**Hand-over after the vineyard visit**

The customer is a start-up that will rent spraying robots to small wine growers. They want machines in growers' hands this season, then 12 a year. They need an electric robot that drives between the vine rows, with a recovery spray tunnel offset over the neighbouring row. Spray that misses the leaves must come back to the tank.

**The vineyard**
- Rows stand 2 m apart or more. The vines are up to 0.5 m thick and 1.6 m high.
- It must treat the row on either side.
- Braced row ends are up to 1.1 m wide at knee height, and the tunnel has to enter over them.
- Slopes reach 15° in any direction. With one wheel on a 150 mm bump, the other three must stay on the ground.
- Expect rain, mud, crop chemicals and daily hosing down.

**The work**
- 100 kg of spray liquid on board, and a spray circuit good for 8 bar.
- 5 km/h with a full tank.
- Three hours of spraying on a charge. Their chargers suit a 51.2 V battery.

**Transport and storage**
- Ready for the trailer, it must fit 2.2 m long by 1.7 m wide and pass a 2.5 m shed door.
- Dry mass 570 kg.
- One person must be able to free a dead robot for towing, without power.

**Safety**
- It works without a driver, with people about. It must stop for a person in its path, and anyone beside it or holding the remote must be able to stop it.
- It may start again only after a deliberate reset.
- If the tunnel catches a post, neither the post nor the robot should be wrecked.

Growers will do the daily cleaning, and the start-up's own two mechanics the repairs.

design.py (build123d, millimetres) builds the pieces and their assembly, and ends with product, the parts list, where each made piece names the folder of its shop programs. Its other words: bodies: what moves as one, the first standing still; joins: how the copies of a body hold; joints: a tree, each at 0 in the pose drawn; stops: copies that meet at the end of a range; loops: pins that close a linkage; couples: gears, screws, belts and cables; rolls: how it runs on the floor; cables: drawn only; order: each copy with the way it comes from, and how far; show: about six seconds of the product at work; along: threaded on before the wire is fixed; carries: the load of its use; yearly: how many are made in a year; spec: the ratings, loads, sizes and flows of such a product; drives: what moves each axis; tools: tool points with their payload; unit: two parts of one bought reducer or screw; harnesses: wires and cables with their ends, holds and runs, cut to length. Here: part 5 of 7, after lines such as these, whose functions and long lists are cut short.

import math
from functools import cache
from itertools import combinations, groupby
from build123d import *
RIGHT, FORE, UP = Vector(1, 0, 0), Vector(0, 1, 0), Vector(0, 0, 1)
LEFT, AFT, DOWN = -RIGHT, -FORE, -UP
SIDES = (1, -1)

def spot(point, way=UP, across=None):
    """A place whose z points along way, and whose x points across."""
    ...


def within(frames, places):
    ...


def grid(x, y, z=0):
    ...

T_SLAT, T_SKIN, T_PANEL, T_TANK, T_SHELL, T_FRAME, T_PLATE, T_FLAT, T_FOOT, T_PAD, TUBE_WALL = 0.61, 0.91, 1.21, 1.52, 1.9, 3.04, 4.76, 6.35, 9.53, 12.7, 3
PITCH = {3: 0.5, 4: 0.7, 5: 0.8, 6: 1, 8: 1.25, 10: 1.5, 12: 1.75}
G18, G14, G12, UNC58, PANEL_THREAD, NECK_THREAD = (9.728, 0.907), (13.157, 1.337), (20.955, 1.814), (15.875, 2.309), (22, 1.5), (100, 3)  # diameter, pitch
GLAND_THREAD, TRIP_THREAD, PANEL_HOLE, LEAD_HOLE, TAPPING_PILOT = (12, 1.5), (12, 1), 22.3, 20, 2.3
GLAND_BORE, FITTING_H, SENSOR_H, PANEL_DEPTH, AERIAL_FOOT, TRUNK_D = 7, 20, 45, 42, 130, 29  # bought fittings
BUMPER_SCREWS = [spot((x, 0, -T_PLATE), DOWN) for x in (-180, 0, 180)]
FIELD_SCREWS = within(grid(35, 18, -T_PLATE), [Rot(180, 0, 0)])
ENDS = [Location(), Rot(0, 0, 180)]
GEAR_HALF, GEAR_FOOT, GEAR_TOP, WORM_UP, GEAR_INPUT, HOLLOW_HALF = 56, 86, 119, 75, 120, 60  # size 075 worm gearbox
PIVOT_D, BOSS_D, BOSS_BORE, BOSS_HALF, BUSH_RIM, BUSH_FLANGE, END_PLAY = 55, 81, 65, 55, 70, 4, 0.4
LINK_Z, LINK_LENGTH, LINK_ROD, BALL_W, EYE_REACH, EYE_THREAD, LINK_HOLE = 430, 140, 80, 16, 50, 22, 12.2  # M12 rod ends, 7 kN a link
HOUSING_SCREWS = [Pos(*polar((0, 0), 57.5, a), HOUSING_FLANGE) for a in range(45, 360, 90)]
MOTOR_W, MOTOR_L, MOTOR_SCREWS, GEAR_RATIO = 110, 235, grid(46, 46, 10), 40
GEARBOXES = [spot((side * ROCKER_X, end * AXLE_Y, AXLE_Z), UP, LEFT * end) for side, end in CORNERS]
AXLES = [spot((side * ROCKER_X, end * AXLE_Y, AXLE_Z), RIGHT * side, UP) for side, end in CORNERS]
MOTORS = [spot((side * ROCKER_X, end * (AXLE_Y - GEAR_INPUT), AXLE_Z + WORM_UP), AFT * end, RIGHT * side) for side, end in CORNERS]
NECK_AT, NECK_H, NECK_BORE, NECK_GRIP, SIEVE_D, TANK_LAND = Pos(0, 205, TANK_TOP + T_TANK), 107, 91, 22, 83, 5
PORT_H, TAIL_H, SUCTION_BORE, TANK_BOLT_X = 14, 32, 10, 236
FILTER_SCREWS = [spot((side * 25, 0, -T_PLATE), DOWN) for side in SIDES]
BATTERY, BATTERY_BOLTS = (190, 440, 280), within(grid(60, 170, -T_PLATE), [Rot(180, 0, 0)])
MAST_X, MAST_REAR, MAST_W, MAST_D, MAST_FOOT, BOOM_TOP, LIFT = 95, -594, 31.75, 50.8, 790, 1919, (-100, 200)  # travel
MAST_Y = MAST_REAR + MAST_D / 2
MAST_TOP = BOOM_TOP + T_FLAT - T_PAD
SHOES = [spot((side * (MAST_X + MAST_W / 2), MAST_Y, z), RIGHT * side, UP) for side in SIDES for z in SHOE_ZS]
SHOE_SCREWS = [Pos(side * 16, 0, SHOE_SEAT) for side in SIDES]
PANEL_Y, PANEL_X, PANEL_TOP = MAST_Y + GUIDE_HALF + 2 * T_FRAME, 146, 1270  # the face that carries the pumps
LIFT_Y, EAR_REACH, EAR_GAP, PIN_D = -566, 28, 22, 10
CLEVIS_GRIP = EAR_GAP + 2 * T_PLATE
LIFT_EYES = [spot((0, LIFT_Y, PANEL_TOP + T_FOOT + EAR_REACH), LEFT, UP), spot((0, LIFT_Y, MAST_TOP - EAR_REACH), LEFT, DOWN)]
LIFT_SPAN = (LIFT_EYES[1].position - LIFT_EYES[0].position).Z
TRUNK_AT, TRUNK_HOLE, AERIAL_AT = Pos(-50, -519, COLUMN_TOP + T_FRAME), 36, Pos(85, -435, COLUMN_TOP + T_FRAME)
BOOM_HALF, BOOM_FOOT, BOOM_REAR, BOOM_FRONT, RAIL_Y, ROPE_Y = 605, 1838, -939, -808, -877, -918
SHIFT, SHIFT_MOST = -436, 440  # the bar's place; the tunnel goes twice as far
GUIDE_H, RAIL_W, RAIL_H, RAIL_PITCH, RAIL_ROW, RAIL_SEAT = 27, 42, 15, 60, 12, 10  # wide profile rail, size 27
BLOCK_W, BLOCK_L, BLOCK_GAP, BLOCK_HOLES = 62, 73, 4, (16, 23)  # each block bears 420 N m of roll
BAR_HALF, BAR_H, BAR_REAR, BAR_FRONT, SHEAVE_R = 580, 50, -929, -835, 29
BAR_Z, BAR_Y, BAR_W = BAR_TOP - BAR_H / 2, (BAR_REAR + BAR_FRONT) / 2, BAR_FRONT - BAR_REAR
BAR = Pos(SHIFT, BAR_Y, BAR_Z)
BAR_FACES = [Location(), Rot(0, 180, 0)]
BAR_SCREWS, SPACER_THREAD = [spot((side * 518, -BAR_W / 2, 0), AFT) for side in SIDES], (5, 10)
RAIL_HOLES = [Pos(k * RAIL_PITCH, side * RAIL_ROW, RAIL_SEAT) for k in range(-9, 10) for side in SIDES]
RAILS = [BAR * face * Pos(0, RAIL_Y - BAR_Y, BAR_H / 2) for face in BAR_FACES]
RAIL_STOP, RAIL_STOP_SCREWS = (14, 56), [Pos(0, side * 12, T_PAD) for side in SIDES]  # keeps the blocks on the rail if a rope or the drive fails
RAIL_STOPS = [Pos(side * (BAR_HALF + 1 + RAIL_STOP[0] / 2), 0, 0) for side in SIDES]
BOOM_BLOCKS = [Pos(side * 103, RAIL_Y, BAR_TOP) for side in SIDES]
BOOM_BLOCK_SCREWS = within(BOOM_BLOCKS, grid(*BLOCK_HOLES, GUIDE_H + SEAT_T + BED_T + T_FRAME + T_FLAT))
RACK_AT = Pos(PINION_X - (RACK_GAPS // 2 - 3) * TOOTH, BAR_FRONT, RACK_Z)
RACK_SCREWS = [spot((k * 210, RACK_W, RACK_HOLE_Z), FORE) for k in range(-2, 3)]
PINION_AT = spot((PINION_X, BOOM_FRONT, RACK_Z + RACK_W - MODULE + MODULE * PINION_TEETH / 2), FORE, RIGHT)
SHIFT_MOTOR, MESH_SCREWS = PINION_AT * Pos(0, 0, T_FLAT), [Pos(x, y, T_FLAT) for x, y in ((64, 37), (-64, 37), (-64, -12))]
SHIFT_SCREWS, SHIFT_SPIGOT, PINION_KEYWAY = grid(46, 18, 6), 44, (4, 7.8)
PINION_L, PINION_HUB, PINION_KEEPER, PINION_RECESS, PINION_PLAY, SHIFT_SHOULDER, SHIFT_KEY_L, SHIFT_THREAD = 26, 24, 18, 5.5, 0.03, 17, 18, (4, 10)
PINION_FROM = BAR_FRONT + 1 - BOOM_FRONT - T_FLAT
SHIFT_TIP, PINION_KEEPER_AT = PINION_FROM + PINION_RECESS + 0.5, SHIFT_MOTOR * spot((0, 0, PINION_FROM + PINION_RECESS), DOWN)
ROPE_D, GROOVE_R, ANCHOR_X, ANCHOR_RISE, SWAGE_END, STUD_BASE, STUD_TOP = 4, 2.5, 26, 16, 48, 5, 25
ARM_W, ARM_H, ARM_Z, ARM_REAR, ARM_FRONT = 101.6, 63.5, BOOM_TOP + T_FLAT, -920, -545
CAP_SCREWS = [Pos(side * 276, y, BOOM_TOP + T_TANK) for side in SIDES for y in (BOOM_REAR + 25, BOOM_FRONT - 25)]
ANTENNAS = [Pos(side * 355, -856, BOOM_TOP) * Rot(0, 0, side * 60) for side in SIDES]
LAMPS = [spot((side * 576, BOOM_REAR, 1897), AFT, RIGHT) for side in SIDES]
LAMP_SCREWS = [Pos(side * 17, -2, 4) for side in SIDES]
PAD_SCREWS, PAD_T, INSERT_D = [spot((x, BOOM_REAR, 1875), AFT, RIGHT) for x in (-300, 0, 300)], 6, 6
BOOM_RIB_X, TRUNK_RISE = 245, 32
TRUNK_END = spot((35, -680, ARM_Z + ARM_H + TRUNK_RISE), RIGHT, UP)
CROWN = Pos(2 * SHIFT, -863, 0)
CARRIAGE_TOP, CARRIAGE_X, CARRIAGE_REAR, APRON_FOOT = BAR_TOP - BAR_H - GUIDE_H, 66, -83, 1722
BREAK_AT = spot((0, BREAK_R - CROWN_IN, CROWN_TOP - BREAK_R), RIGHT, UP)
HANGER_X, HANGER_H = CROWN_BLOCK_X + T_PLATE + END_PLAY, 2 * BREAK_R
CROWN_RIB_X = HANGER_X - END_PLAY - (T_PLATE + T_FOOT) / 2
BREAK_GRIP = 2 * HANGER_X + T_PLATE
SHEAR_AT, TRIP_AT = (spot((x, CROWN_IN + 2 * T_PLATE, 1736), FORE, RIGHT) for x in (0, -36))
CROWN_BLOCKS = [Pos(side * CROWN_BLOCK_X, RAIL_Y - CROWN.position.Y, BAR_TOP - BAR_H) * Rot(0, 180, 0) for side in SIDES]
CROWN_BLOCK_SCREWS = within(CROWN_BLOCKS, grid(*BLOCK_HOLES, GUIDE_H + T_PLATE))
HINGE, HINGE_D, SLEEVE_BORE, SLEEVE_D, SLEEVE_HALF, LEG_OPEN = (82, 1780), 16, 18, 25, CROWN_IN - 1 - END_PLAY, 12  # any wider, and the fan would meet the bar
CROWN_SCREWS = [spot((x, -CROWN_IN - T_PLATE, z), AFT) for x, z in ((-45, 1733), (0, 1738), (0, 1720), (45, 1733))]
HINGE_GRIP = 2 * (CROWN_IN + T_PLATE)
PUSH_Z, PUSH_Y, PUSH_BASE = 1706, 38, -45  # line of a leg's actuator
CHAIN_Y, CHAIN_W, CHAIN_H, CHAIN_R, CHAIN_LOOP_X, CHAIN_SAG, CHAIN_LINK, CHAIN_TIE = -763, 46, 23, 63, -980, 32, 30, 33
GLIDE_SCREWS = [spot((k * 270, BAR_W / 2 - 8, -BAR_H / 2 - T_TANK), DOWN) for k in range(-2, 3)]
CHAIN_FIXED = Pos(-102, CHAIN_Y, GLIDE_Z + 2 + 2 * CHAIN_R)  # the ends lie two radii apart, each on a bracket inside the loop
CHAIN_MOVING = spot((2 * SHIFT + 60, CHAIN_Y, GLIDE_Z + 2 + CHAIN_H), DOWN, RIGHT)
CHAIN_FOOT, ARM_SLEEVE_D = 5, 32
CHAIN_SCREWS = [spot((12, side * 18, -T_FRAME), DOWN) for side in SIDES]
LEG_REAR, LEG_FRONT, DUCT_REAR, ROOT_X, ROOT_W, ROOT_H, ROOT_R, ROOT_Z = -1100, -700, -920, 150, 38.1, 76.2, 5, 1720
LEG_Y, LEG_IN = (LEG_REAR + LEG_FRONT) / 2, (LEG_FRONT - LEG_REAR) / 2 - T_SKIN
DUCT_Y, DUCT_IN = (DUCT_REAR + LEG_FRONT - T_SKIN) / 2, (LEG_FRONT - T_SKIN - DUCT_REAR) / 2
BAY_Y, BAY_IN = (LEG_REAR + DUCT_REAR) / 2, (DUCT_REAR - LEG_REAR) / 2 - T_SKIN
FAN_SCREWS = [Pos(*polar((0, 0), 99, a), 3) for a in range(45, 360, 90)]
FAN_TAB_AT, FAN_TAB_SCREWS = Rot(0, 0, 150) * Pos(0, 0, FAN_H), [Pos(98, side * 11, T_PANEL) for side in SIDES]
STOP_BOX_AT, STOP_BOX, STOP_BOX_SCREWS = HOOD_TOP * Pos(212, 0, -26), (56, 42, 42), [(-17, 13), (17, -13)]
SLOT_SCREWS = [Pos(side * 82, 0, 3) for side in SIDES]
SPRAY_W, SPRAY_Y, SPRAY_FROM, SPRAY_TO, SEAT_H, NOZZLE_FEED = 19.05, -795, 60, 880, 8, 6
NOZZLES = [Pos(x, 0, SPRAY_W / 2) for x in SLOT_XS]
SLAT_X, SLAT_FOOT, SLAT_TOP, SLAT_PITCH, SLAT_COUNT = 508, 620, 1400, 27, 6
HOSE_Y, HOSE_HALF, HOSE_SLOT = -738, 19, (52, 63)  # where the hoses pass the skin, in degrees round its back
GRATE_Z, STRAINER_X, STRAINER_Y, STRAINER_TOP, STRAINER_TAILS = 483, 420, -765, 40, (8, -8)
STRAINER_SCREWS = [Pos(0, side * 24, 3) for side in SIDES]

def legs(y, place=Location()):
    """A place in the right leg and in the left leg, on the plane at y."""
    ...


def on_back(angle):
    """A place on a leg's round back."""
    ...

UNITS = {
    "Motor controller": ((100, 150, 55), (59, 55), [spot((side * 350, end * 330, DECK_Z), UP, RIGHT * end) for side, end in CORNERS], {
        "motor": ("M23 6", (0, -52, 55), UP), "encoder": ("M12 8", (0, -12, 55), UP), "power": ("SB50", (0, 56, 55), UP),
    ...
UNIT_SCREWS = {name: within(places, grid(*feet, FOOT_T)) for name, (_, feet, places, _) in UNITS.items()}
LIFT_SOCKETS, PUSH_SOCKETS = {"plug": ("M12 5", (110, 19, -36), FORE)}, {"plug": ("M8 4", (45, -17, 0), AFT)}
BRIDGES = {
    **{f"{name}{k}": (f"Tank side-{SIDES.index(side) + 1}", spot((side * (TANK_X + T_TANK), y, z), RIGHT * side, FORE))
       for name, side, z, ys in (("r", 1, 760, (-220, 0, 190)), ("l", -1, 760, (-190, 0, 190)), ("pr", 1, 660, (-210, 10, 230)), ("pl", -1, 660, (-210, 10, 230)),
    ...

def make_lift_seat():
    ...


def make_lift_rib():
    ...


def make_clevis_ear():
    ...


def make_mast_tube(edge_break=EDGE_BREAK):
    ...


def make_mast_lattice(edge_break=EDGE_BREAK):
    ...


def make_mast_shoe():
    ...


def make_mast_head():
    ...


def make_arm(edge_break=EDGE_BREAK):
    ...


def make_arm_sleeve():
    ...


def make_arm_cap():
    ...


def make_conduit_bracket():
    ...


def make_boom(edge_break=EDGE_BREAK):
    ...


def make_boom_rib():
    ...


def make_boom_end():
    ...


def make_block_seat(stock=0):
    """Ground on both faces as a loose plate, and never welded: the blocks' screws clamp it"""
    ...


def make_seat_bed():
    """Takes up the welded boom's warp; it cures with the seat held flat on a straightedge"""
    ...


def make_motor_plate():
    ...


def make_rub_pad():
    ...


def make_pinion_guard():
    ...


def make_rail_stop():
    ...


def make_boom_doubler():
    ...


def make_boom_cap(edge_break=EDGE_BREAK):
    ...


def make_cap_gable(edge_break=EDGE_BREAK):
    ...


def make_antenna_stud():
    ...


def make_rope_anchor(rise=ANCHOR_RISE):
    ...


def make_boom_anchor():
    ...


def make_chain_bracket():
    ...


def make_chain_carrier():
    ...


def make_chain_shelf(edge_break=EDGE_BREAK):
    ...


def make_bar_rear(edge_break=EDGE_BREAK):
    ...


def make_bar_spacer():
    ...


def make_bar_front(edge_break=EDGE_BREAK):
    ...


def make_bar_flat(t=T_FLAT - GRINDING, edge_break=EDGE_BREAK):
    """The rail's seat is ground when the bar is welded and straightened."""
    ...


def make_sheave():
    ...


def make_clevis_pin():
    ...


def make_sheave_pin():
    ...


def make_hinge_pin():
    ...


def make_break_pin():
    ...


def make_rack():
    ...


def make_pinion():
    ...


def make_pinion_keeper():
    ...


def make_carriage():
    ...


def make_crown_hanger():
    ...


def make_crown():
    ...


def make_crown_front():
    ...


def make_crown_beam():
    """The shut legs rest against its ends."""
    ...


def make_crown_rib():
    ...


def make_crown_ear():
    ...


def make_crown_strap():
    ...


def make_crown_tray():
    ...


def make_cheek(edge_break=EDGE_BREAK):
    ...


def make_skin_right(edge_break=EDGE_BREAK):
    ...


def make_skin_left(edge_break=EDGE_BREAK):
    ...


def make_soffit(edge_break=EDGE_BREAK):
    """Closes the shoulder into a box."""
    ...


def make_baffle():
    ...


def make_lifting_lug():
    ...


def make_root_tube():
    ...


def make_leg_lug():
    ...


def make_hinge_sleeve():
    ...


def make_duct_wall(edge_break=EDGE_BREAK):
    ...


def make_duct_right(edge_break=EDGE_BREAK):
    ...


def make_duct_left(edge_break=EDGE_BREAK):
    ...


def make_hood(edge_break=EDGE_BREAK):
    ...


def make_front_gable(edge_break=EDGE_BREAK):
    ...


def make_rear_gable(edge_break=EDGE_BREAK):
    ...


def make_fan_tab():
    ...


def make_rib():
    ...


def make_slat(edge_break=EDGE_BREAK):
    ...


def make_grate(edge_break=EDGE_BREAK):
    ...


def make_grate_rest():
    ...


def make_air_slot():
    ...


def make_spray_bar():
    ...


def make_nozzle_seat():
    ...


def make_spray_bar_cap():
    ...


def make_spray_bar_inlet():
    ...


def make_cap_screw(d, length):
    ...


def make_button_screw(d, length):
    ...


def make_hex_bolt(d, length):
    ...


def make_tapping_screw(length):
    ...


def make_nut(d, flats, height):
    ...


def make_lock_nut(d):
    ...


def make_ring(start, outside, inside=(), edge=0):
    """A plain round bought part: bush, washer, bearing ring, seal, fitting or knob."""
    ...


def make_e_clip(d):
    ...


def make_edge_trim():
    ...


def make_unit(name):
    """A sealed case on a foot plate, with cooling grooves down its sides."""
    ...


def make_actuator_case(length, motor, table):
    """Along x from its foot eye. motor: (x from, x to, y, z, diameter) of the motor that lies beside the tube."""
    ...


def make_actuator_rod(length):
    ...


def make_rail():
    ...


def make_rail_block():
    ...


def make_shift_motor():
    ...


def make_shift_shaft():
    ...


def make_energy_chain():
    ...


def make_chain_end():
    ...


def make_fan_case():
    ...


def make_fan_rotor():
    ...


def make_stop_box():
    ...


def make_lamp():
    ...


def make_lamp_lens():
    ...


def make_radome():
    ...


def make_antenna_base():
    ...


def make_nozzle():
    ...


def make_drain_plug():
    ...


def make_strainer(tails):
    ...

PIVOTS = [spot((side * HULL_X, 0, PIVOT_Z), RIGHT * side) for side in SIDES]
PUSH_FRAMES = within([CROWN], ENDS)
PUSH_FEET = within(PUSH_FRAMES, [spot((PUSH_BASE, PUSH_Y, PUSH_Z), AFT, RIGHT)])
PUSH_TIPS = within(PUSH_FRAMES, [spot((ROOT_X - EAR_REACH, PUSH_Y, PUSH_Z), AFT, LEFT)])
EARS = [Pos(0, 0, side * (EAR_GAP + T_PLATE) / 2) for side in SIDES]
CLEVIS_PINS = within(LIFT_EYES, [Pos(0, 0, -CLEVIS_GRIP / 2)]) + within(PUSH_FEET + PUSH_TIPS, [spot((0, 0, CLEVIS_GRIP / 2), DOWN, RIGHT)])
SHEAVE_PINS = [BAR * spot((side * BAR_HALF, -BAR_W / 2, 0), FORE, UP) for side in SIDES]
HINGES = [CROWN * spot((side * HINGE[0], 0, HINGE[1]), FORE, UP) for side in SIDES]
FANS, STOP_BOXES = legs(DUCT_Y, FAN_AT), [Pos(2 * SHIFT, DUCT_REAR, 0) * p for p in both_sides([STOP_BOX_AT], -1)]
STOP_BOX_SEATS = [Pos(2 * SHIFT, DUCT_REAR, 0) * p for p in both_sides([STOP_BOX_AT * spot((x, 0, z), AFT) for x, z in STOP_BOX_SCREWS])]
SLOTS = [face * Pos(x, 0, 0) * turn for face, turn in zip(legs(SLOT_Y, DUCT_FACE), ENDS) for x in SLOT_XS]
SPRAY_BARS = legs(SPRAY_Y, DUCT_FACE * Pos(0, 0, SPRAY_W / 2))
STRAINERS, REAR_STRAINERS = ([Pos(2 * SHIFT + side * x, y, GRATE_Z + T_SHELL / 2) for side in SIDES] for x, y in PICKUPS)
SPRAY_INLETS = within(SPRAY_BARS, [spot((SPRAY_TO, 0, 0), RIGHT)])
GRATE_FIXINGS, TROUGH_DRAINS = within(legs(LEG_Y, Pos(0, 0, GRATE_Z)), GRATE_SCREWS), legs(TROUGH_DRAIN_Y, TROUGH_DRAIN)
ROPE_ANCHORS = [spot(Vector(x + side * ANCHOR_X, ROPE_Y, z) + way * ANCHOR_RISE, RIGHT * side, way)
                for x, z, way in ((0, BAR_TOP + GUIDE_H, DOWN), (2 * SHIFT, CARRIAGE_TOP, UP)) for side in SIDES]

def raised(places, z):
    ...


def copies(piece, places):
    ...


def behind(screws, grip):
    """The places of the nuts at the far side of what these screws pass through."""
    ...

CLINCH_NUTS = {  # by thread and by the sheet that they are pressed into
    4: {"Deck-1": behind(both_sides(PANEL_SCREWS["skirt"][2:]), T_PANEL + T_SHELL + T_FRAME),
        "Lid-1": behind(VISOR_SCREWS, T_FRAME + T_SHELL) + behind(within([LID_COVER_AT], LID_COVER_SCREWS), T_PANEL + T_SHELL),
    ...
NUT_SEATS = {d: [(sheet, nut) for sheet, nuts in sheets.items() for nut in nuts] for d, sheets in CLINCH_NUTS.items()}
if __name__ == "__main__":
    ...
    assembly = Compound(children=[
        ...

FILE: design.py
        *copies(make_ring(-T_FRAME - 2, [(TRUNK_HOLE + 3, -T_FRAME), (TRUNK_HOLE, 0), (TRUNK_HOLE + 8, 4)], [(TRUNK_D, 4)]), [TRUNK_AT, TRUNK_END]),  # Trunk grommet
        Pos(0, LIFT_Y, PANEL_TOP) * make_lift_seat(),  # Lift seat-1
        Pos(0, PANEL_Y - T_FRAME, PANEL_TOP) * make_lift_rib(),  # Lift rib-1
        *copies(make_clevis_ear(), within(LIFT_EYES + PUSH_TIPS, EARS)),  # Clevis ear
        *copies(make_clevis_pin(), CLEVIS_PINS),  # Clevis pin
        *copies(make_e_clip(PIN_D), [spot(p.position, Plane(p).z_dir, way) for p, way in zip(raised(CLEVIS_PINS, CLEVIS_GRIP + END_PLAY), [AFT] * 2 + [UP] * 4)]),  # Clevis clip
        LIFT_EYES[0] * make_actuator_case(450, (30, 170, 0, -36, 40), LIFT_SOCKETS),  # Lift actuator-1
        LIFT_EYES[1] * make_actuator_rod(LIFT_SPAN + LIFT[0] - 42),  # Lift rod-1
        *copies(make_mast_tube(), [Pos(0, MAST_Y, MAST_FOOT) * turn * Pos(MAST_X, 0, 0) for turn in ENDS]),  # Mast tube
        Pos(0, MAST_REAR, 0) * make_mast_lattice(),  # Mast lattice-1
        *copies(make_mast_shoe(), SHOES),  # Mast shoe
        *copies(make_button_screw(5, 8), within(SHOES, SHOE_SCREWS)),  # Shoe screw
        Pos(0, MAST_Y, MAST_TOP) * make_mast_head(),  # Mast head-1
        Pos(0, (ARM_REAR + ARM_FRONT) / 2, ARM_Z + ARM_H / 2) * make_arm(),  # Arm-1
        spot((0, CHAIN_Y, ARM_Z + ARM_H / 2), RIGHT) * make_arm_sleeve(),  # Arm sleeve-1
        *copies(make_arm_cap(), [spot((0, y, ARM_Z + ARM_H / 2), way, RIGHT) for y, way in ((ARM_FRONT, FORE), (ARM_REAR, AFT))]),  # Arm cap
        TRUNK_END * make_conduit_bracket(),  # Conduit bracket-1
        Location() * make_boom(),  # Boom-1
        Location() * make_boom_doubler(),  # Boom doubler-1
        Location() * make_block_seat(),  # Block seat-1
        Location() * make_seat_bed(),  # Seat bed-1
        *copies(make_boom_rib(), [spot((side * BOOM_RIB_X, BOOM_REAR, BOOM_TOP - 36), AFT, RIGHT) for side in SIDES]),  # Boom rib
        *copies(make_boom_end(), [Pos(side * (BOOM_HALF + T_FRAME / 2), 0, 0) for side in SIDES]),  # Boom end
        *copies(make_rub_pad(), raised(PAD_SCREWS, -T_FRAME - PAD_T)),  # Rub pad
        *copies(make_ring(-PAD_T, [(INSERT_D, 0)], [(5, 0)]), raised(PAD_SCREWS, -T_FRAME)),  # Pad insert

        *copies(make_button_screw(5, 8), PAD_SCREWS),  # Pad screw
        Location() * make_boom_cap(),  # Boom cap-1
        Pos(0, BOOM_FRONT, 0) * make_cap_gable(),  # Cap gable-1
        *copies(make_button_screw(4, 8), CAP_SCREWS),  # Cap screw
        *copies(make_antenna_stud(), ANTENNAS),  # Antenna stud
        *copies(make_antenna_base(), ANTENNAS),  # Antenna
        *copies(make_radome(), ANTENNAS),  # Radome
        *copies(make_lamp(), LAMPS),  # Lamp
        *copies(make_lamp_lens(), LAMPS),  # Lamp lens
        *copies(make_button_screw(4, 10), within(LAMPS, LAMP_SCREWS)),  # Lamp screw
        *copies(make_boom_anchor(), ROPE_ANCHORS[:2]),  # Boom anchor
        *copies(make_rope_anchor(), ROPE_ANCHORS[2:]),  # Rope anchor
        *copies(make_ring(-15, [(6, 18), (7, SWAGE_END)], edge=0.4), ROPE_ANCHORS),  # Rope stud
        *copies(make_nut(6, 10, 5.2), within(ROPE_ANCHORS, [spot((0, 0, side * T_FLAT / 2), UP * side, RIGHT) for side in SIDES])),  # Rope nut
        CHAIN_FIXED * make_chain_bracket(),  # Chain bracket-1
        CROWN * make_chain_carrier(),  # Chain carrier-1
        BAR * make_chain_shelf(),  # Chain shelf-1
        *copies(make_button_screw(4, 8), within([BAR], GLIDE_SCREWS)),  # Chain shelf screw
        Pos(0, CHAIN_Y, 0) * make_energy_chain(),  # Energy chain-1
        *copies(make_chain_end(), [CHAIN_FIXED, CHAIN_MOVING]),  # Chain end
        *copies(make_button_screw(4, 8), within([CHAIN_FIXED, CHAIN_MOVING], CHAIN_SCREWS)),  # Chain screw
        PINION_AT * make_motor_plate(),  # Motor plate-1
        *copies(make_cap_screw(5, 12), within([PINION_AT], MESH_SCREWS)),  # Motor plate screw
        SHIFT_MOTOR * make_shift_motor(),  # Shift motor-1
        *copies(make_cap_screw(5, 12), within([SHIFT_MOTOR], SHIFT_SCREWS)),  # Shift motor screw
        SHIFT_MOTOR * Rot(0, 0, 90) * make_shift_shaft(),  # Shift shaft-1
        SHIFT_MOTOR * Pos(0, 0, PINION_FROM) * Rot(0, 0, 90) * make_pinion(),  # Pinion-1
        PINION_KEEPER_AT * make_pinion_keeper(),  # Pinion keeper-1
        PINION_KEEPER_AT * Pos(0, 0, T_FRAME) * make_button_screw(4, 12),  # Pinion screw-1
        spot(PINION_AT.position + AFT * T_FRAME, AFT, RIGHT) * make_pinion_guard(),  # Pinion guard-1
        BAR * Pos(0, T_FRAME - BAR_W / 2, 0) * make_bar_rear(),  # Bar rear-1
        BAR * Pos(0, BAR_W / 2, 0) * make_bar_front(),  # Bar front-1
        *copies(make_bar_flat(), raised(within([BAR], BAR_FACES), BAR_H / 2)),  # Bar flat
        *copies(make_bar_spacer(), raised(within([BAR], BAR_SCREWS), -T_FRAME)),  # Bar spacer
        *copies(make_button_screw(5, 10), within([BAR], BAR_SCREWS)),  # Bar screw
        RACK_AT * make_rack(),  # Rack-1
        *copies(make_button_screw(5, 25), within([RACK_AT], RACK_SCREWS)),  # Rack screw
        *copies(make_rail(), RAILS),  # Rail
        *copies(make_cap_screw(4, 16), within(RAILS, RAIL_HOLES)),  # Rail screw
        *copies(make_rail_stop(), within(RAILS, RAIL_STOPS)),  # Rail stop
        *copies(make_button_screw(5, 20), within(within(RAILS, RAIL_STOPS), RAIL_STOP_SCREWS)),  # Rail stop screw
        *copies(make_rail_block(), BOOM_BLOCKS + within([CROWN], CROWN_BLOCKS)),  # Rail block
        *copies(make_cap_screw(6, 20), BOOM_BLOCK_SCREWS),  # Boom block screw
        *copies(make_cap_screw(6, 12), within([CROWN], CROWN_BLOCK_SCREWS)),  # Crown block screw
        *copies(make_sheave(), raised(SHEAVE_PINS, T_FRAME + 0.3)),  # Sheave
        *copies(make_sheave_pin(), SHEAVE_PINS),  # Sheave pin
        *copies(make_e_clip(PIN_D), raised(SHEAVE_PINS, BAR_W + END_PLAY)),  # Sheave clip
        CROWN * make_carriage(),  # Carriage-1
        *copies(make_crown_hanger(), [CROWN * Pos(side * HANGER_X, 0, 0) for side in SIDES]),  # Crown hanger
        CROWN * BREAK_AT * Pos(0, 0, -BREAK_GRIP / 2) * make_break_pin(),  # Break pin-1
        CROWN * BREAK_AT * Pos(0, 0, BREAK_GRIP / 2 + END_PLAY) * make_e_clip(PIN_D),  # Break clip-1
        CROWN * SHEAR_AT * make_hex_bolt(4, 16),  # Shear bolt-1
        *copies(make_lock_nut(4), behind([CROWN * SHEAR_AT], 2 * T_PLATE)),  # Shear nut
        CROWN * TRIP_AT * make_ring(-T_PLATE, [(6, -4), (TRIP_THREAD[0], 0), (17, 35), (10, SENSOR_H)], edge=0.3),  # Trip switch-1
        CROWN * make_crown(),  # Crown-1
        CROWN * make_crown_front(),  # Crown front-1
        *copies(make_crown_rib(), [CROWN * Pos(side * CROWN_RIB_X, 0, 0) for side in SIDES]),  # Crown rib
        CROWN * Pos(0, CARRIAGE_REAR, 0) * make_crown_strap(),  # Crown strap-1
        CROWN * make_crown_beam(),  # Crown beam-1
        *copies(make_button_screw(5, 10), within([CROWN], CROWN_SCREWS)),  # Crown screw
        *copies(make_crown_ear(), within(within(PUSH_FEET, [Rot(0, 0, -90)]), EARS)),  # Crown ear
        CROWN * make_crown_tray(),  # Crown tray-1
        *copies(make_unit("Valve block"), UNITS["Valve block"][2]),  # Valve block
        *copies(make_unit("Tunnel node"), UNITS["Tunnel node"][2]),  # Tunnel node
        *copies(make_cap_screw(5, 10), UNIT_SCREWS["Valve block"] + UNIT_SCREWS["Tunnel node"]),  # Tray screw
        *copies(make_actuator_case(146, (30, 105, 31, 0, 32), PUSH_SOCKETS), PUSH_FEET),  # Leg actuator
        *copies(make_actuator_rod(ROOT_X - EAR_REACH - PUSH_BASE - 42), PUSH_TIPS),  # Leg rod
        *copies(make_hinge_pin(), raised(HINGES, -HINGE_GRIP / 2)),  # Hinge pin
        *copies(make_e_clip(HINGE_D), raised(HINGES, HINGE_GRIP / 2 + END_PLAY)),  # Hinge clip
        *copies(make_hinge_sleeve(), HINGES),  # Hinge sleeve
        *copies(make_ring(-16, [(SLEEVE_BORE + 0.08, 0), (24, 1)], [(HINGE_D + 0.03, 1)]), within(HINGES, [spot((0, 0, side * SLEEVE_HALF), UP * side) for side in SIDES])),  # Hinge bush
        *copies(make_leg_lug(), within(PUSH_FRAMES, [Pos(HINGE[0], side * 63, HINGE[1]) for side in SIDES])),  # Leg lug
        *copies(make_root_tube(), legs(LEG_Y, Pos(ROOT_X + ROOT_W / 2, 0, ROOT_Z))),  # Root tube
        *copies(make_cheek(), within(legs(LEG_Y), [Pos(0, side * (LEG_IN + T_SKIN / 2), 0) for side in SIDES])),  # Cheek
        legs(LEG_Y)[0] * make_skin_right(),  # Skin right-1
        legs(LEG_Y)[1] * make_skin_left(),  # Skin left-1
        *copies(make_soffit(), legs(LEG_Y)),  # Soffit
        *copies(make_baffle(), legs(BAY_Y)),  # Baffle
        *copies(make_lifting_lug(), legs(DUCT_REAR - 5, on_back(49))),  # Lifting lug
        *copies(make_edge_trim(), legs(HOSE_Y)),  # Edge trim
        *copies(make_duct_wall(), legs(DUCT_REAR - T_SKIN / 2)),  # Duct wall
        legs(DUCT_Y)[0] * make_duct_right(),  # Duct right-1
        legs(DUCT_Y)[1] * make_duct_left(),  # Duct left-1
        *copies(make_hood(), legs(DUCT_Y)),  # Hood
        *copies(make_front_gable(), legs(DUCT_Y + DUCT_IN - T_PANEL / 2)),  # Front gable
        *copies(make_rear_gable(), legs(DUCT_REAR + T_PANEL / 2)),  # Rear gable
        *copies(make_rib(), within(legs(BAY_Y), [Pos(SLAT_X + 14, 0, SLAT_FOOT - T_PANEL), spot((SLAT_X + 85, 0, (SLAT_FOOT + SLAT_TOP) / 2), RIGHT, UP)])),  # Rib
        *copies(make_slat(), within(legs(BAY_Y), [Pos(SLAT_X, (k - (SLAT_COUNT - 1) / 2) * SLAT_PITCH, SLAT_FOOT) for k in range(SLAT_COUNT)])),  # Slat
        *copies(make_grate(), within([Pos(2 * SHIFT, LEG_Y, GRATE_Z)], BAR_FACES)),  # Grate
        *copies(make_grate_rest(), raised(GRATE_FIXINGS, -T_SHELL)),  # Grate rest
        *copies(make_button_screw(4, 8), GRATE_FIXINGS),  # Grate screw
        *copies(make_drain_plug(), raised(TROUGH_DRAINS, PORT_H)),  # Drain plug
        *copies(make_strainer(STRAINER_TAILS), STRAINERS),  # Strainer
        *copies(make_strainer([0]), REAR_STRAINERS),  # Rear strainer
        *copies(make_button_screw(4, 8), within(STRAINERS + REAR_STRAINERS, STRAINER_SCREWS)),  # Strainer screw
        *copies(make_air_slot(), SLOTS),  # Air slot
        *copies(make_tapping_screw(9.5), within(SLOTS, SLOT_SCREWS)),  # Slot screw
        *copies(make_spray_bar(), SPRAY_BARS),  # Spray bar
        *copies(make_spray_bar_cap(), within(SPRAY_BARS, [spot((SPRAY_FROM, 0, 0), LEFT, UP)])),  # Spray bar cap
        *copies(make_spray_bar_inlet(), SPRAY_INLETS),  # Spray bar inlet
        *copies(make_ring(-6, [(G18[0], 0), (14, FITTING_H)], [(6, FITTING_H)], 0.5), raised(SPRAY_INLETS, PORT_H)),  # Spray fitting
        *copies(make_nozzle(), raised(within(SPRAY_BARS, NOZZLES), SEAT_H)),  # Nozzle
        *copies(make_nozzle_seat(), within(SPRAY_BARS, NOZZLES)),  # Nozzle seat
        *copies(make_fan_case(), FANS),  # Fan
        *copies(make_fan_rotor(), FANS),  # Fan rotor
        *copies(make_cap_screw(4, 8), within(FANS, FAN_SCREWS)),  # Fan screw
        FANS[1] * FAN_TAB_AT * make_fan_tab(),  # Fan tab-1
        *copies(make_tapping_screw(9.5), within([FANS[1] * FAN_TAB_AT], FAN_TAB_SCREWS)),  # Fan tab screw
        *copies(make_stop_box(), STOP_BOXES),  # Leg stop
        *copies(make_ring(-6, [(PANEL_THREAD[0], 0), (32, 12), (22, 18), (40, 32)], edge=2), within(STOP_BOXES, [spot((STOP_BOX[0] / 2, -STOP_BOX[1] / 2, 0), RIGHT)])),  # Leg stop button
        *copies(make_cap_screw(4, 45), raised(STOP_BOX_SEATS, STOP_BOX[1])),  # Leg stop screw
    ])


# ======== The product

def ids(name, last, first=1):
    return [f"{name}-{k}" for k in range(first, last + 1)]


def nth(k, *names, each=1):
    """The k-th set of copies of each piece."""
    return [copy for name in names for copy in ids(name, k * each, (k - 1) * each + 1)]


def made(material, finish, *names):
    return {name: {"folder": name.lower().replace(" ", "_"), "material": material, "finish": finish} for name in names}


def standard(size, *names):
    return {name: {"bought": size, "finish": "stainless steel"} for name in names}


def bought(name, material, finish, grams, *threads):
    return {"bought": name, "material": material, "finish": finish, "grams": grams, **({"threads": list(threads)} if threads else {})}


def thread(size, since, to, male=True, place=Location()):
    d, pitch = size if isinstance(size, tuple) else (size, PITCH[size])
    return {"male": male, "d": d, "pitch": pitch, "from": (place * Pos(0, 0, since)).position, "to": (place * Pos(0, 0, to)).position}


BLUE, INOX, STEEL = "#12489c paint", "stainless steel 304", "mild steel S235"
GEARBOX = "worm gearbox size 075, 40:1, hollow shaft 35"
MOTOR = "brushless motor 48 V 1.5 kW 3000 rpm, 4.8 N m, with spring brake and absolute BiSS encoder that also reports winding temperature, IP65"
LINEAR_GUIDE = "stainless wide profile rail size 27, 42 x 15, 1160 long, with two sealed blocks"
LIFT_UNIT, PUSH_UNIT = "self-locking linear actuator 24 V, 3000 N, 15 mm/s, stroke 300, with bushed eyes, end switches and feedback", "self-locking linear actuator 24 V, 4500 N, 2 mm/s, stroke 20, with bushed eyes, settable end switches and feedback"
SHIFT_UNIT, FAN_UNIT = "worm gear motor 24 V 100 W, 13 rpm, 27 N m, with absolute encoder", "axial fan 180 mm with brushless motor 48 V 350 W, IP68, with driver and guard"
ROD_END, WHEEL_BEARING, CHAIN = "sealed ball eye M12, bore 12, 20 kN", "ball bearing 6207-2RS, 35 x 72 x 17", "energy chain 18 x 38, radius 63, with end brackets"
ANTENNA, LAMP, LEG_STOP = "triple-band GNSS antenna", "LED marker lamp 24 V 2 W", "emergency stop box, 40 mm head, 2 NC, M8 plug"
DRAIN_VALVE = "three-way ball valve DN12 with FKM seats, bulkhead spout and clamped tails for 13 mm hose"
pieces = {
    **made(STEEL, BLUE, "Hull", "Rear wall", "Bulkhead", "Hull flange", "Front wall", "Shelf", "Deck", "Hull nose", "Nose cover", "Cross tube", "Balance bearer", "Rocker beam", "Beam cap", "Gearbox pad", "Rocker lug",
           "Skirt right", "Skirt left", "Sill rib", "Isolator bracket"),
    **made("structural steel S355", BLUE, "Pivot pin", "Balance boss", "Balance bar", "Rocker boss", "Link horn", "Buffer seat", "Buffer knee", "Tow eye"),
    **made("alloy steel 42CrMo4", "blackened steel", "Wheel shaft"),
    **made("steel C45", "zinc steel", "Wheel hub", "Wheel flange"),
    **made("aluminium 6061-T6", "aluminium", "Bearing housing"),
    **made(INOX, BLUE, "Bonnet side right", "Bonnet side left"),
    **made(INOX, "black paint", "Scanner plate", "Scanner cheek", "Column door", "Nose stay"),
    **made(INOX, "stainless steel", "Step plate", "Hitch plate", "Link spacer", "Balance pin", "Keeper", "Tank floor", "Tank top", "Tank bearer", "Tank neck", "Tank port", "Tie bridge",
           "Bonnet nose", "Door", "Roof panel", "Quarter panel", "Tail panel", "Skirt panel", "Lid", "Visor", "Column foot", "Mast guide", "Pump panel", "Column gusset", "Cladding", "Column front",
           "Column top", "Guard rail", "Rail bracket", "Lift seat", "Clevis ear", "Clevis pin", "Mast tube", "Mast lattice", "Mast head", "Arm", "Arm cap", "Conduit bracket", "Boom",
           "Boom doubler", "Boom cap", "Cap gable", "Antenna stud", "Rope anchor", "Chain bracket", "Pinion", "Bar rear", "Bar front", "Bar flat", "Rack", "Sheave pin", "Crown", "Crown beam",
           "Crown ear", "Crown tray", "Hinge pin", "Hinge sleeve", "Leg lug", "Root tube", "Cheek", "Skin right", "Skin left", "Duct wall", "Duct right", "Duct left", "Hood",
           "Front gable", "Rear gable", "Rib", "Slat", "Grate", "Spray bar", "Spray bar cap", "Spray bar inlet", "Nozzle seat", "Soffit", "Rail stop", "Pinion guard", "Lift rib",
           "Thrust ring", "Pivot cap", "Tank side", "Tank boss", "Foot rib", "Arm sleeve", "Block seat", "Boom rib", "Boom end", "Motor plate", "Bar spacer", "Chain carrier", "Chain shelf",
           "Crown rib", "Crown strap", "Baffle", "Lifting lug", "Carriage", "Crown hanger", "Crown front", "Break pin", "Boom anchor", "Grate rest", "Lid cover", "Foot spout", "Rail lug", "Fan tab",
           "Pinion keeper"),
    **made("acetal (POM)", "black plastic", "Mast shoe", "Sheave", "Rub pad"),
    **made("acrylic", "clear", "Controller lid"),
    **made("foam", "black rubber", "Box gasket"),
    **made("PA12", "black plastic", "Air slot", "Controller box"),
    **made("FR4", "green", "Spray board"),
    **standard("ISO7380 M4x6", "Door screw", "Roof panel screw", "Quarter panel screw", "Tail screw", "Lid cover screw"), **standard("ISO7380 M4x10", "Lamp screw"), **standard("ISO7380 M4x16", "Isolator screw"),
    **standard("ISO7380 M4x8", "Skirt panel screw", "Lid screw", "Visor screw", "Column door screw", "Cap screw", "Chain screw", "Chain shelf screw", "Strainer screw", "Grate screw", "Step screw"),
    **standard("ISO7380 M5x8", "Shoe screw", "Pad screw"), **standard("ISO7380 M5x10", "Crown screw", "Bar screw"), **standard("ISO7380 M5x20", "Rail stop screw"),
    **standard("ISO7380 M4x12", "Pinion screw"), **standard("ISO7380 M5x25", "Rack screw"), **standard("ISO7380 M6x10", "Bonnet screw", "Skirt screw", "Nose stay screw"),
    **standard("ISO4762 M4x8", "Fan screw"), **standard("ISO4762 M4x45", "Leg stop screw"), **standard("ISO4762 M5x10", "Deck screw", "Column screw", "Scanner screw", "Tray screw"),
    **standard("ISO4762 M5x12", "Shift motor screw", "Motor plate screw", "Safety scanner screw"), **standard("ISO4762 M4x16", "Rail screw"), **standard("ISO4762 M6x20", "Boom block screw"),
    **standard("ISO4762 M6x12", "Tank screw", "Bumper screw", "Filter screw", "Crown block screw"), **standard("ISO4762 M8x20", "Motor screw"), **standard("ISO4762 M8x25", "Housing screw"),
    **standard("ISO4017 M8x16", "Battery bolt", "Wall bolt"), **standard("ISO4017 M10x25", "Gearbox screw"), **standard("ISO4032 M6", "Rope nut"),
    **standard("ISO4017 M8x25", "Guard bolt"), **standard("ISO7040 M8", "Guard nut"), **standard("ISO10511 M4", "Shear nut"),
    **standard("ISO4017 M12x16", "Wheel bolt"), **standard("ISO4017 M12x25", "Keeper bolt"), **standard("ISO4017 M12x30", "Foot bolt", "Drive bolt"), **standard("ISO4017 M12x35", "Hitch bolt"),
    **standard("ISO4017 M12x50", "Horn bolt"), **standard("ISO4017 M12x60", "Link bolt"),  # all M12 bolts are A4-80
    **standard("ISO7040 M12", "Hitch nut", "Link lock nut"), **standard("ROD M12x80", "Link rod"), **standard("ISO4035 M12", "Link nut"),
    **standard("TAPPING 2.9x9.5", "Board screw", "Slot screw", "Fan tab screw"), **standard("TAPPING 2.9x16", "Box screw"),
    **standard("CLINCH M4", "Clinch nut M4"), **standard("CLINCH M5", "Clinch nut M5"), **standard("CLINCH M6", "Clinch nut M6"),  # hardened, so they clinch in 304 and bear the screw's full load
    **standard("DIN6799 8", "Clevis clip", "Sheave clip", "Break clip"), **standard("DIN6799 12", "Hinge clip", "Balance clip"),
    "Key": bought("parallel key DIN 6885 B 10 x 8 x 45", "steel", "steel", 28),
    "Pad insert": {"bought": "INSERT M5x6", "finish": "brass"},
    "Lock washer": bought("wedge lock washer pair M12", "stainless steel", "stainless steel", 3),
    "Gearbox washer": bought("wedge lock washer pair M10", "stainless steel", "stainless steel", 2),
    "Bearing circlip": {**bought("circlip DIN 472 72 x 2.5", "spring steel", "blackened steel", 17), "flexible": True},
    "Pivot seal": {"bought": "ORING 70x5.3", "material": "rubber NBR", "finish": "black rubber"},
    "Grease nipple": bought("grease nipple M6, DIN 71412 A, straight", "zinc steel", "zinc steel", 3.1, thread(6, -5.5, 0)),
    "Rope stud": bought("swaged stud M6 for 4 mm wire rope", "stainless steel", "stainless steel", 16, thread(6, -15, 18)),
    "Shear bolt": bought("shear bolt M4 x 16, class 5.8, shears at 2.7 kN", "zinc steel", "zinc steel", 2.2, thread(4, 0, -16)),
    "Seat bed": bought("steel-filled epoxy bedding resin", "epoxy", "dark grey plastic", 38),
    "Foot nut": bought("weld nut DIN 929 M12", "mild steel S235", BLUE, 14, thread(12, 0, 10, False)),
    "Rail plug": bought("ribbed end plug for 25.4 square tube", "LDPE", "light grey plastic", 5),
    "Scanner grommet": bought("rubber grommet for a 50 mm hole, 2 mm panel", "rubber EPDM", "black rubber", 5),
    "Aerial grommet": bought("rubber grommet for a 20 mm hole, 2 mm panel", "rubber EPDM", "black rubber", 2),
    "Bumper grommet": bought("rubber grommet for a 20 mm hole, 3 mm panel", "rubber EPDM", "black rubber", 2),
    "Neck grommet": bought("sealing grommet for a 100 mm pipe, 2 mm panel", "rubber EPDM", "black rubber", 12),
    "Edge trim": bought("rubber edge trim for 1 mm sheet, 260 long", "rubber EPDM", "black rubber", 5),
    "Buffer": bought("rubber buffer 60 x 25, 70 Shore A, 1150 N/mm, with M10 stud", "rubber NR", "black rubber", 135, thread(10, 0, -10)),
    "Deck grommet": bought("rubber grommet for an 80 mm hole, 3 mm panel", "rubber EPDM", "black rubber", 12),
    "Trunk grommet": bought("split rubber grommet for a 36 mm hole, 3 mm panel", "rubber EPDM", "black rubber", 6),
    "Balance bush": bought("self-lubricating flanged bronze bush 18 x 24 x 20, with graphite plugs", "bronze", "bronze", 38),
    "Rocker bush": bought("flanged bronze bush 55 x 65 x 35, with grease grooves", "bronze", "bronze", 305),
    "Wheel bush": bought("wrapped bronze bush 55 x 60 x 25, with grease pockets", "bronze", "bronze", 95),
    "Hinge bush": bought("flanged polymer bush 16 x 18 x 17", "acetal (POM)", "dark grey plastic", 2),
    "Rod end": bought(ROD_END, "zinc steel", "zinc steel", 85, thread(12, EYE_REACH, EYE_REACH - EYE_THREAD, False, spot((0, 0, 0), FORE))),
    "Rod end ball": bought(ROD_END, "bearing steel", "chrome", 27),
    "Gearbox": bought(GEARBOX, "aluminium", "aluminium", 5400,
                      *[thread(8, -12, -30, False, p) for p in within([spot((0, 0, 0), RIGHT * side, UP) for side in SIDES], HOUSING_SCREWS)],
                      *[thread(8, -10, -22, False, p) for p in within([spot((0, GEAR_INPUT, WORM_UP), FORE, RIGHT)], MOTOR_SCREWS)]),
    "Worm wheel": bought(GEARBOX, "steel", "steel", 2800), "Worm": bought(GEARBOX, "steel", "steel", 800), "Worm cap": bought(GEARBOX, "rubber NBR", "black rubber", 20),
    "Drive motor": bought(MOTOR, "aluminium", "black paint", 7200), "Drive rotor": bought(MOTOR, "steel", "steel", 2400),
    "Bearing inner": bought(WHEEL_BEARING, "bearing steel", "steel", 130), "Bearing outer": bought(WHEEL_BEARING, "bearing steel", "steel", 160),
    "Shaft seal": bought("radial shaft seal DIN 3760 AS 55 x 72 x 8", "rubber NBR", "black rubber", 25),
    "Rim": bought("steel rim 5.375 x 8, 4 x 100", "steel", "silver paint", 2600), "Tyre": bought("lugged tubeless tyre 16x6.50-8, 8 ply, 410 kg at 10 km/h", "rubber NR", "black rubber", 4800),
    "Battery": bought("sealed LiFePO4 battery 51.2 V 100 Ah with management, protection, thermistors, SB175 socket and CAN socket", "steel", "dark grey paint", 46000, *[thread(8, -T_PLATE, -20, False, p) for p in BATTERY_BOLTS]),
    "Bumper": bought("safety bumper 600 x 64 x 120 on an aluminium rail, 2 NC, M12 plug", "PU", "black plastic", 1700, *[thread(6, -T_PLATE, -15, False, p) for p in BUMPER_SCREWS]),
    "Safety scanner": bought("outdoor safety laser scanner 24 V 7 W, 270 degrees, 4 m protective field, PL d, two safety outputs, M12 plug", "aluminium", "black paint", 850,
                             *[thread(5, -T_PLATE, -15, False, p) for p in FIELD_SCREWS]),
    "Motor controller": bought("brushless motor controller 48 V 40 A, 80 A peak, CAN, with brake output", "aluminium", "black paint", 1200),
    "Power unit": bought("battery disconnect unit 48 V: 100 A fuse and shunt for each pack, 250 A main fuse, isolator switch, two contactors with mirror contacts, charging interlock, "
                         "CAN, battery leads, precharge, fused outlets before and after the contactors", "aluminium", "grey paint", 5000),
    "Isolator handle": bought("padlockable isolator handle, IP66, with a self-aligning 6 mm square extension shaft", "PA6", "red plastic", 150),
    "Computer": bought("sealed vehicle computer 24 V 60 W with dual-antenna RTK receiver, inertial unit and radio", "aluminium", "black paint", 1900),
    "Converter": bought("twin DC converter 48 V to 24 V, 120 W and 480 W, with separate inputs and fused outlets", "aluminium", "aluminium", 1500),
    "Safety relay": bought("two-channel safety relay 24 V with radio stop and its aerial socket, scanner input, monitored reset and contactor feedback, IP67", "PBT", "yellow plastic", 550),
    "Axis driver": bought("two-axis DC motor driver 24 V 12 A, CAN, with lamp outputs and a signal socket for the implement", "aluminium", "black paint", 900),
    "Pump": bought("diaphragm pump 24 V 170 W, 10 L/min at 6 bar, 8 bar at most, with full-flow relief regulator, bypass outlet, two pressure outlets, pressure sensor and clamped hose tails", "PP", "black plastic", 3300),
    "Return pump": bought("self-priming diaphragm pump 24 V 50 W, 4 L/min, 2 bar, with clamped hose tails", "PP", "black plastic", 1900),
    "Drain valve": bought(DRAIN_VALVE, "PP", "black plastic", 200, thread(PANEL_THREAD, 0, -14)), "Valve handle": bought(DRAIN_VALVE, "PP", "red plastic", 40),
    "Suction filter": bought("suction filter 50 mesh with screw bowl, foot and clamped tails for 13 mm hose", "PP", "black plastic", 380, *[thread(6, -T_PLATE, -15, False, p) for p in FILTER_SCREWS]),
    "Agitator": bought("venturi agitator G1/2, 3.5 L/min at 6 bar, with check valve and clamped hose tail", "stainless steel", "stainless steel", 150, thread(G12, 0, -12)),
    "Tank sieve": bought("filling sieve 90 x 205, 1 mm mesh", "PP", "white plastic", 90),
    "Valve block": bought("manifold with four solenoid valves 24 V 5 W, 10 bar, with clamped hose tails", "PP", "#1c6fd0 plastic", 450),
    "Tunnel node": bought("sealed CAN output module 48 V with its own 24 V converter: two fans, two 24 V actuators, four valves", "PBT", "black plastic", 400),
    "Box gland": bought("cable gland M12 x 1.5, for 3.5 to 7 mm", "PA6", "grey plastic", 5, thread(GLAND_THREAD, 0, -8)),
    "Gland nut": bought("lock nut M12 x 1.5", "PA6", "grey plastic", 1, thread(GLAND_THREAD, 0, 4, False)),
    "Tank cap": bought("vented tank cap M100 x 3 with gasket", "PP", "black plastic", 110, thread(NECK_THREAD, -18, 0, False)),
    "Tank fitting": bought("hose tail G1/4 with clamp nut, for 11 x 8 hose", "stainless steel", "stainless steel", 22, thread(G14, 0, -8)),
    "Sump fitting": bought("hose tail G1/2 with clamp nut, for 18 x 13 hose", "stainless steel", "stainless steel", 90, thread(G12, 0, -12)),
    "Spray fitting": bought("hose tail G1/8 with clamp nut, for 11 x 6 hose", "stainless steel", "stainless steel", 16, thread(G18, 0, -6)),
    "Level sensor": bought("hydrostatic level sensor G1/4, 24 V, 4 to 20 mA", "stainless steel", "stainless steel", 70, thread(G14, 0, -10)),
    "Nozzle": bought("ceramic hollow cone nozzle G1/8, 0.55 L/min at 6 bar, with sealing ring and an anti-drip diaphragm check valve that shuts under 0.7 bar", "acetal (POM)", "grey plastic", 14, thread(G18, 0, -6)),
    "Drain plug": bought("screw plug DIN 908 G1/2 with FKM sealing ring", "stainless steel", "stainless steel", 46, thread(G12, 0, -12.5)),
    "Strainer": bought("sump strainer with float valve, check valve and two clamped hose tails", "PP", "#1c6fd0 plastic", 55),
    "Rear strainer": bought("sump strainer with float valve, check valve and one clamped hose tail", "PP", "#1c6fd0 plastic", 50),
    "Reset button": bought("lit reset button 22 mm, 24 V, 1 NO, M12 plug", "PA6", "black plastic", 35, thread(PANEL_THREAD, 0, -32)),
    "Lift switch": bought("selector switch 22 mm, up and down with spring return, M8 plug", "PA6", "black plastic", 50, thread(PANEL_THREAD, 0, -32)),
    "Trip switch": bought("sealed plunger switch M12 x 1, two contacts that open as it is let go, M8 plug", "stainless steel", "stainless steel", 45, thread(TRIP_THREAD, 0, -4)),
    "Bonnet stop": bought("emergency stop button 22 mm, 40 mm head, 2 NC, M12 plug", "PA6", "red plastic", 55, thread(PANEL_THREAD, 0, -32)),
    "Camera": bought("sealed Ethernet camera, panel mount, 24 V 4 W", "aluminium", "black paint", 140, thread(PANEL_THREAD, 0, -32)),
    "Charging socket": bought("charging socket 60 V 25 A with cap and a pilot contact that the plug opens", "PA6", "black plastic", 150, thread(PANEL_THREAD, 0, -PANEL_DEPTH)),
    "Aerial": bought("dual-band glass-fibre rod aerial with a feed for each band, panel mount", "PA6-GF30", "white plastic", 350, thread(PANEL_THREAD, 0, -14)),
    "Panel nut": bought("panel nut M22 x 1.5", "stainless steel", "stainless steel", 10, thread(PANEL_THREAD, 0, 5, False)),
    "Scanner": bought("16-line laser scanner 24 V 8 W", "aluminium", "black paint", 830),
    "Antenna": bought(ANTENNA, "aluminium", "black paint", 330, thread(UNC58, STUD_BASE, STUD_TOP + 3, False)), "Radome": bought(ANTENNA, "ASA", "white plastic", 70),
    "Lamp": bought(LAMP, "ASA", "white plastic", 25), "Lamp lens": bought(LAMP, "PC", "#4a2a9c plastic", 25),
    "Lift actuator": bought(LIFT_UNIT, "aluminium", "aluminium", 2400), "Lift rod": bought(LIFT_UNIT, "stainless steel", "stainless steel", 600),
    "Leg actuator": bought(PUSH_UNIT, "aluminium", "black paint", 600), "Leg rod": bought(PUSH_UNIT, "stainless steel", "stainless steel", 180),
    "Shift motor": bought(SHIFT_UNIT, "aluminium", "black paint", 2300), "Shift shaft": bought(SHIFT_UNIT, "steel", "steel", 230, thread(SHIFT_THREAD[0], SHIFT_TIP, SHIFT_TIP + SHIFT_THREAD[1], False)),
    "Rail": bought(LINEAR_GUIDE, "stainless steel", "stainless steel", 5400),
    "Rail block": bought(LINEAR_GUIDE, "stainless steel", "stainless steel", 350, *[thread(6, 0, -8, False, p) for p in grid(*BLOCK_HOLES, GUIDE_H)]),
    "Energy chain": bought(CHAIN, "PA6", "black plastic", 580), "Chain end": bought(CHAIN, "PA6", "black plastic", 10, *[thread(4, -T_FRAME, -T_FRAME - CHAIN_FOOT, False, p) for p in CHAIN_SCREWS]),
    "Fan": bought(FAN_UNIT, "PA6-GF30", "black plastic", 1700), "Fan rotor": bought(FAN_UNIT, "PA6-GF30", "black plastic", 500),
    "Leg stop": bought(LEG_STOP, "PC", "light grey plastic", 90), "Leg stop button": bought(LEG_STOP, "PA6", "red plastic", 30),
}

pieces["Tank neck"]["threads"] = [thread(NECK_THREAD, NECK_H, NECK_H - NECK_GRIP)]
pieces["Antenna stud"]["threads"] = [thread(UNC58, STUD_TOP, STUD_BASE)]

HANDS = {1: "right", 2: "left"}
WHEELS = {1: "right front", 2: "right rear", 3: "left front", 4: "left rear"}
joins = []


NUTTED = list(dict.fromkeys(sheet for sheets in CLINCH_NUTS.values() for sheet in sheets))


def listed(names):
    return [names] if isinstance(names, str) else names


def put(names, way=None, travel=60, **more):
    """A step of the order: the copies, and the way they come from. A sheet comes with its clinch nuts."""
    return {"put": [f"@nutted {name}" if name in NUTTED else name for name in listed(names)], **({"from": way, "travel": travel} if way is not None else {}), **more}


def fit(kind, names, to, way=None, travel=60, **more):
    """A step that also joins its copies to others."""
    joins.extend([name, other, kind] for name in listed(names) for other in listed(to))
    return put(names, way, travel, **more)


def weld(*step, **more):
    return fit("weld", *step, **more)  # TIG on stainless, MAG on mild steel


def press(*step, **more):
    return fit("press", *step, **more)  # also for grommets and trim, which their lips hold, tyres, which their air holds, and heat-set inserts


def out_of(place):
    return Plane(place).z_dir


def each_along(names, places, travel=40):
    return [put(name, out_of(place), travel) for name, place in zip(names, places)]


def bridge(name):
    return f"Tie bridge-{list(BRIDGES).index(name) + 1}"


def bridges_on(*carriers):
    return [weld(bridge(name), carrier, out_of(place), 12) for name, (carrier, place) in BRIDGES.items() if carrier in carriers]


groups = {}


def group(name, *steps):
    groups[name] = list(steps)
    return {"group": name, "steps": list(steps)}


def members(*names):
    return [copy for name in names for step in groups[name] for item in step.get("put", ()) for copy in (members(item[1:]) if item[0] == "@" else [item])]


def nutted(sheet):
    """Clinch nuts are pressed in while the sheet is still a single piece."""
    nuts = [(f"Clinch nut M{d}-{k}", out_of(nut)) for d, seats in NUT_SEATS.items() for k, (host, nut) in enumerate(seats, 1) if host == sheet]
    return group(f"nutted {sheet}", {"put": [sheet]}, *[press([name for name, _ in row], sheet, way, 8) for way, row in groupby(nuts, lambda nut: nut[1])])


def link_steps(k):
    out = RIGHT * SIDES[k - 1]
    return [group(f"link {k}", put(f"Link rod-{k}"), *[put(names, way) for n, way in ((2 * k - 1, AFT), (2 * k, FORE)) for names in (f"Link nut-{n}", nth(n, "Rod end", "Rod end ball"))]),
            put(f"@link {k}", out, 250), put(nth(2 * k - 1, "Link spacer", each=2), out, 250), put(f"Link bolt-{k}", UP, 110), put(f"Link lock nut-{k}", DOWN)]


def keeper_steps(k, way, keeper=None):
    return [put(name, way) for name in (keeper or f"Keeper-{k}", *nth(k, "Lock washer", "Keeper bolt"))]


def wheel_end_steps(k):
    out, feet = out_of(AXLES[k - 1]), zip((2 * k - 1, 2 * k), [Plane(GEARBOXES[k - 1]).x_dir * side * 30 for side in SIDES])
    return [
        put(f"@gear motor {k}", DOWN, 120), *[put(nth(n, name, each=2), path=[DOWN * 26, aside]) for n, aside in feet for name in ("Gearbox washer", "Gearbox screw")],
        put(f"@housing {k}", out, 140), put(nth(k, "Housing screw", each=4), out, 120),
        put(f"Key-{2 * k - 1}", out), put(f"Wheel hub-{k}", out), put(f"@flange {k}", out), *keeper_steps(2 * k - 1, out), put(f"Key-{2 * k}", -out), *keeper_steps(2 * k, -out)]


def wheel_groups(k):
    out, back = out_of(AXLES[k - 1]), out_of(MOTORS[k - 1])
    joins.extend([[f"Bearing outer-{k}", f"Bearing housing-{k}", "press"], [f"Bearing inner-{k}", f"Wheel shaft-{k}", "press"]])
    return [
        group(f"gear motor {k}", put(nth(k, "Gearbox", "Worm wheel", "Worm", "Worm cap")), put(nth(k, "Drive motor", "Drive rotor"), back), put(nth(k, "Motor screw", each=4), back, 260)),
        group(f"shaft {k}", put(f"Wheel shaft-{k}"), put(nth(k, "Bearing inner", "Bearing outer"), out, 90)),
        group(f"housing {k}", put(f"Bearing housing-{k}"), put(f"@shaft {k}", -out, 140), put(f"Bearing circlip-{k}", -out, 190), press(f"Shaft seal-{k}", f"Bearing housing-{k}", out)),
        group(f"flange {k}", put(f"Wheel flange-{k}"), press(f"Wheel bush-{k}", f"Wheel flange-{k}", -out)),
        group(f"wheel {k}", put(f"Rim-{k}"), press(f"Tyre-{k}", f"Rim-{k}", out, 180))]


def rocker_steps(k):
    out, beam, boss = out_of(PIVOTS[k - 1]), f"Rocker beam-{k}", f"Rocker boss-{k}"
    return [
        group(f"beam {k}", put(beam), weld(nth(k, "Gearbox pad", "Rocker lug", each=2), beam, DOWN), weld(boss, nth(k, "Rocker lug", each=2), out, 120), weld(f"Link horn-{k}", beam, UP),
              weld(f"Beam cap-{2 * k - 1}", beam, FORE), weld(f"Beam cap-{2 * k}", beam, AFT), press(f"Rocker bush-{2 * k - 1}", boss, RIGHT), press(f"Rocker bush-{2 * k}", boss, LEFT),
              put(f"Pivot seal-{2 * k - 1}", RIGHT), put(f"Pivot seal-{2 * k}", LEFT), put(f"Grease nipple-{k}", DOWN)),
        *wheel_groups(2 * k - 1), *wheel_groups(2 * k),
        group(f"rocker {k}", put(f"@beam {k}"), *wheel_end_steps(2 * k - 1), *wheel_end_steps(2 * k)),
        *link_steps(k), put(f"Thrust ring-{k}", out, 140), put(f"@rocker {k}", out, 300), *keeper_steps(8 + k, out, f"Pivot cap-{k}"), put(nth(2 * k, "Link spacer", each=2), out, 250), put(f"Horn bolt-{k}", UP, 100)]
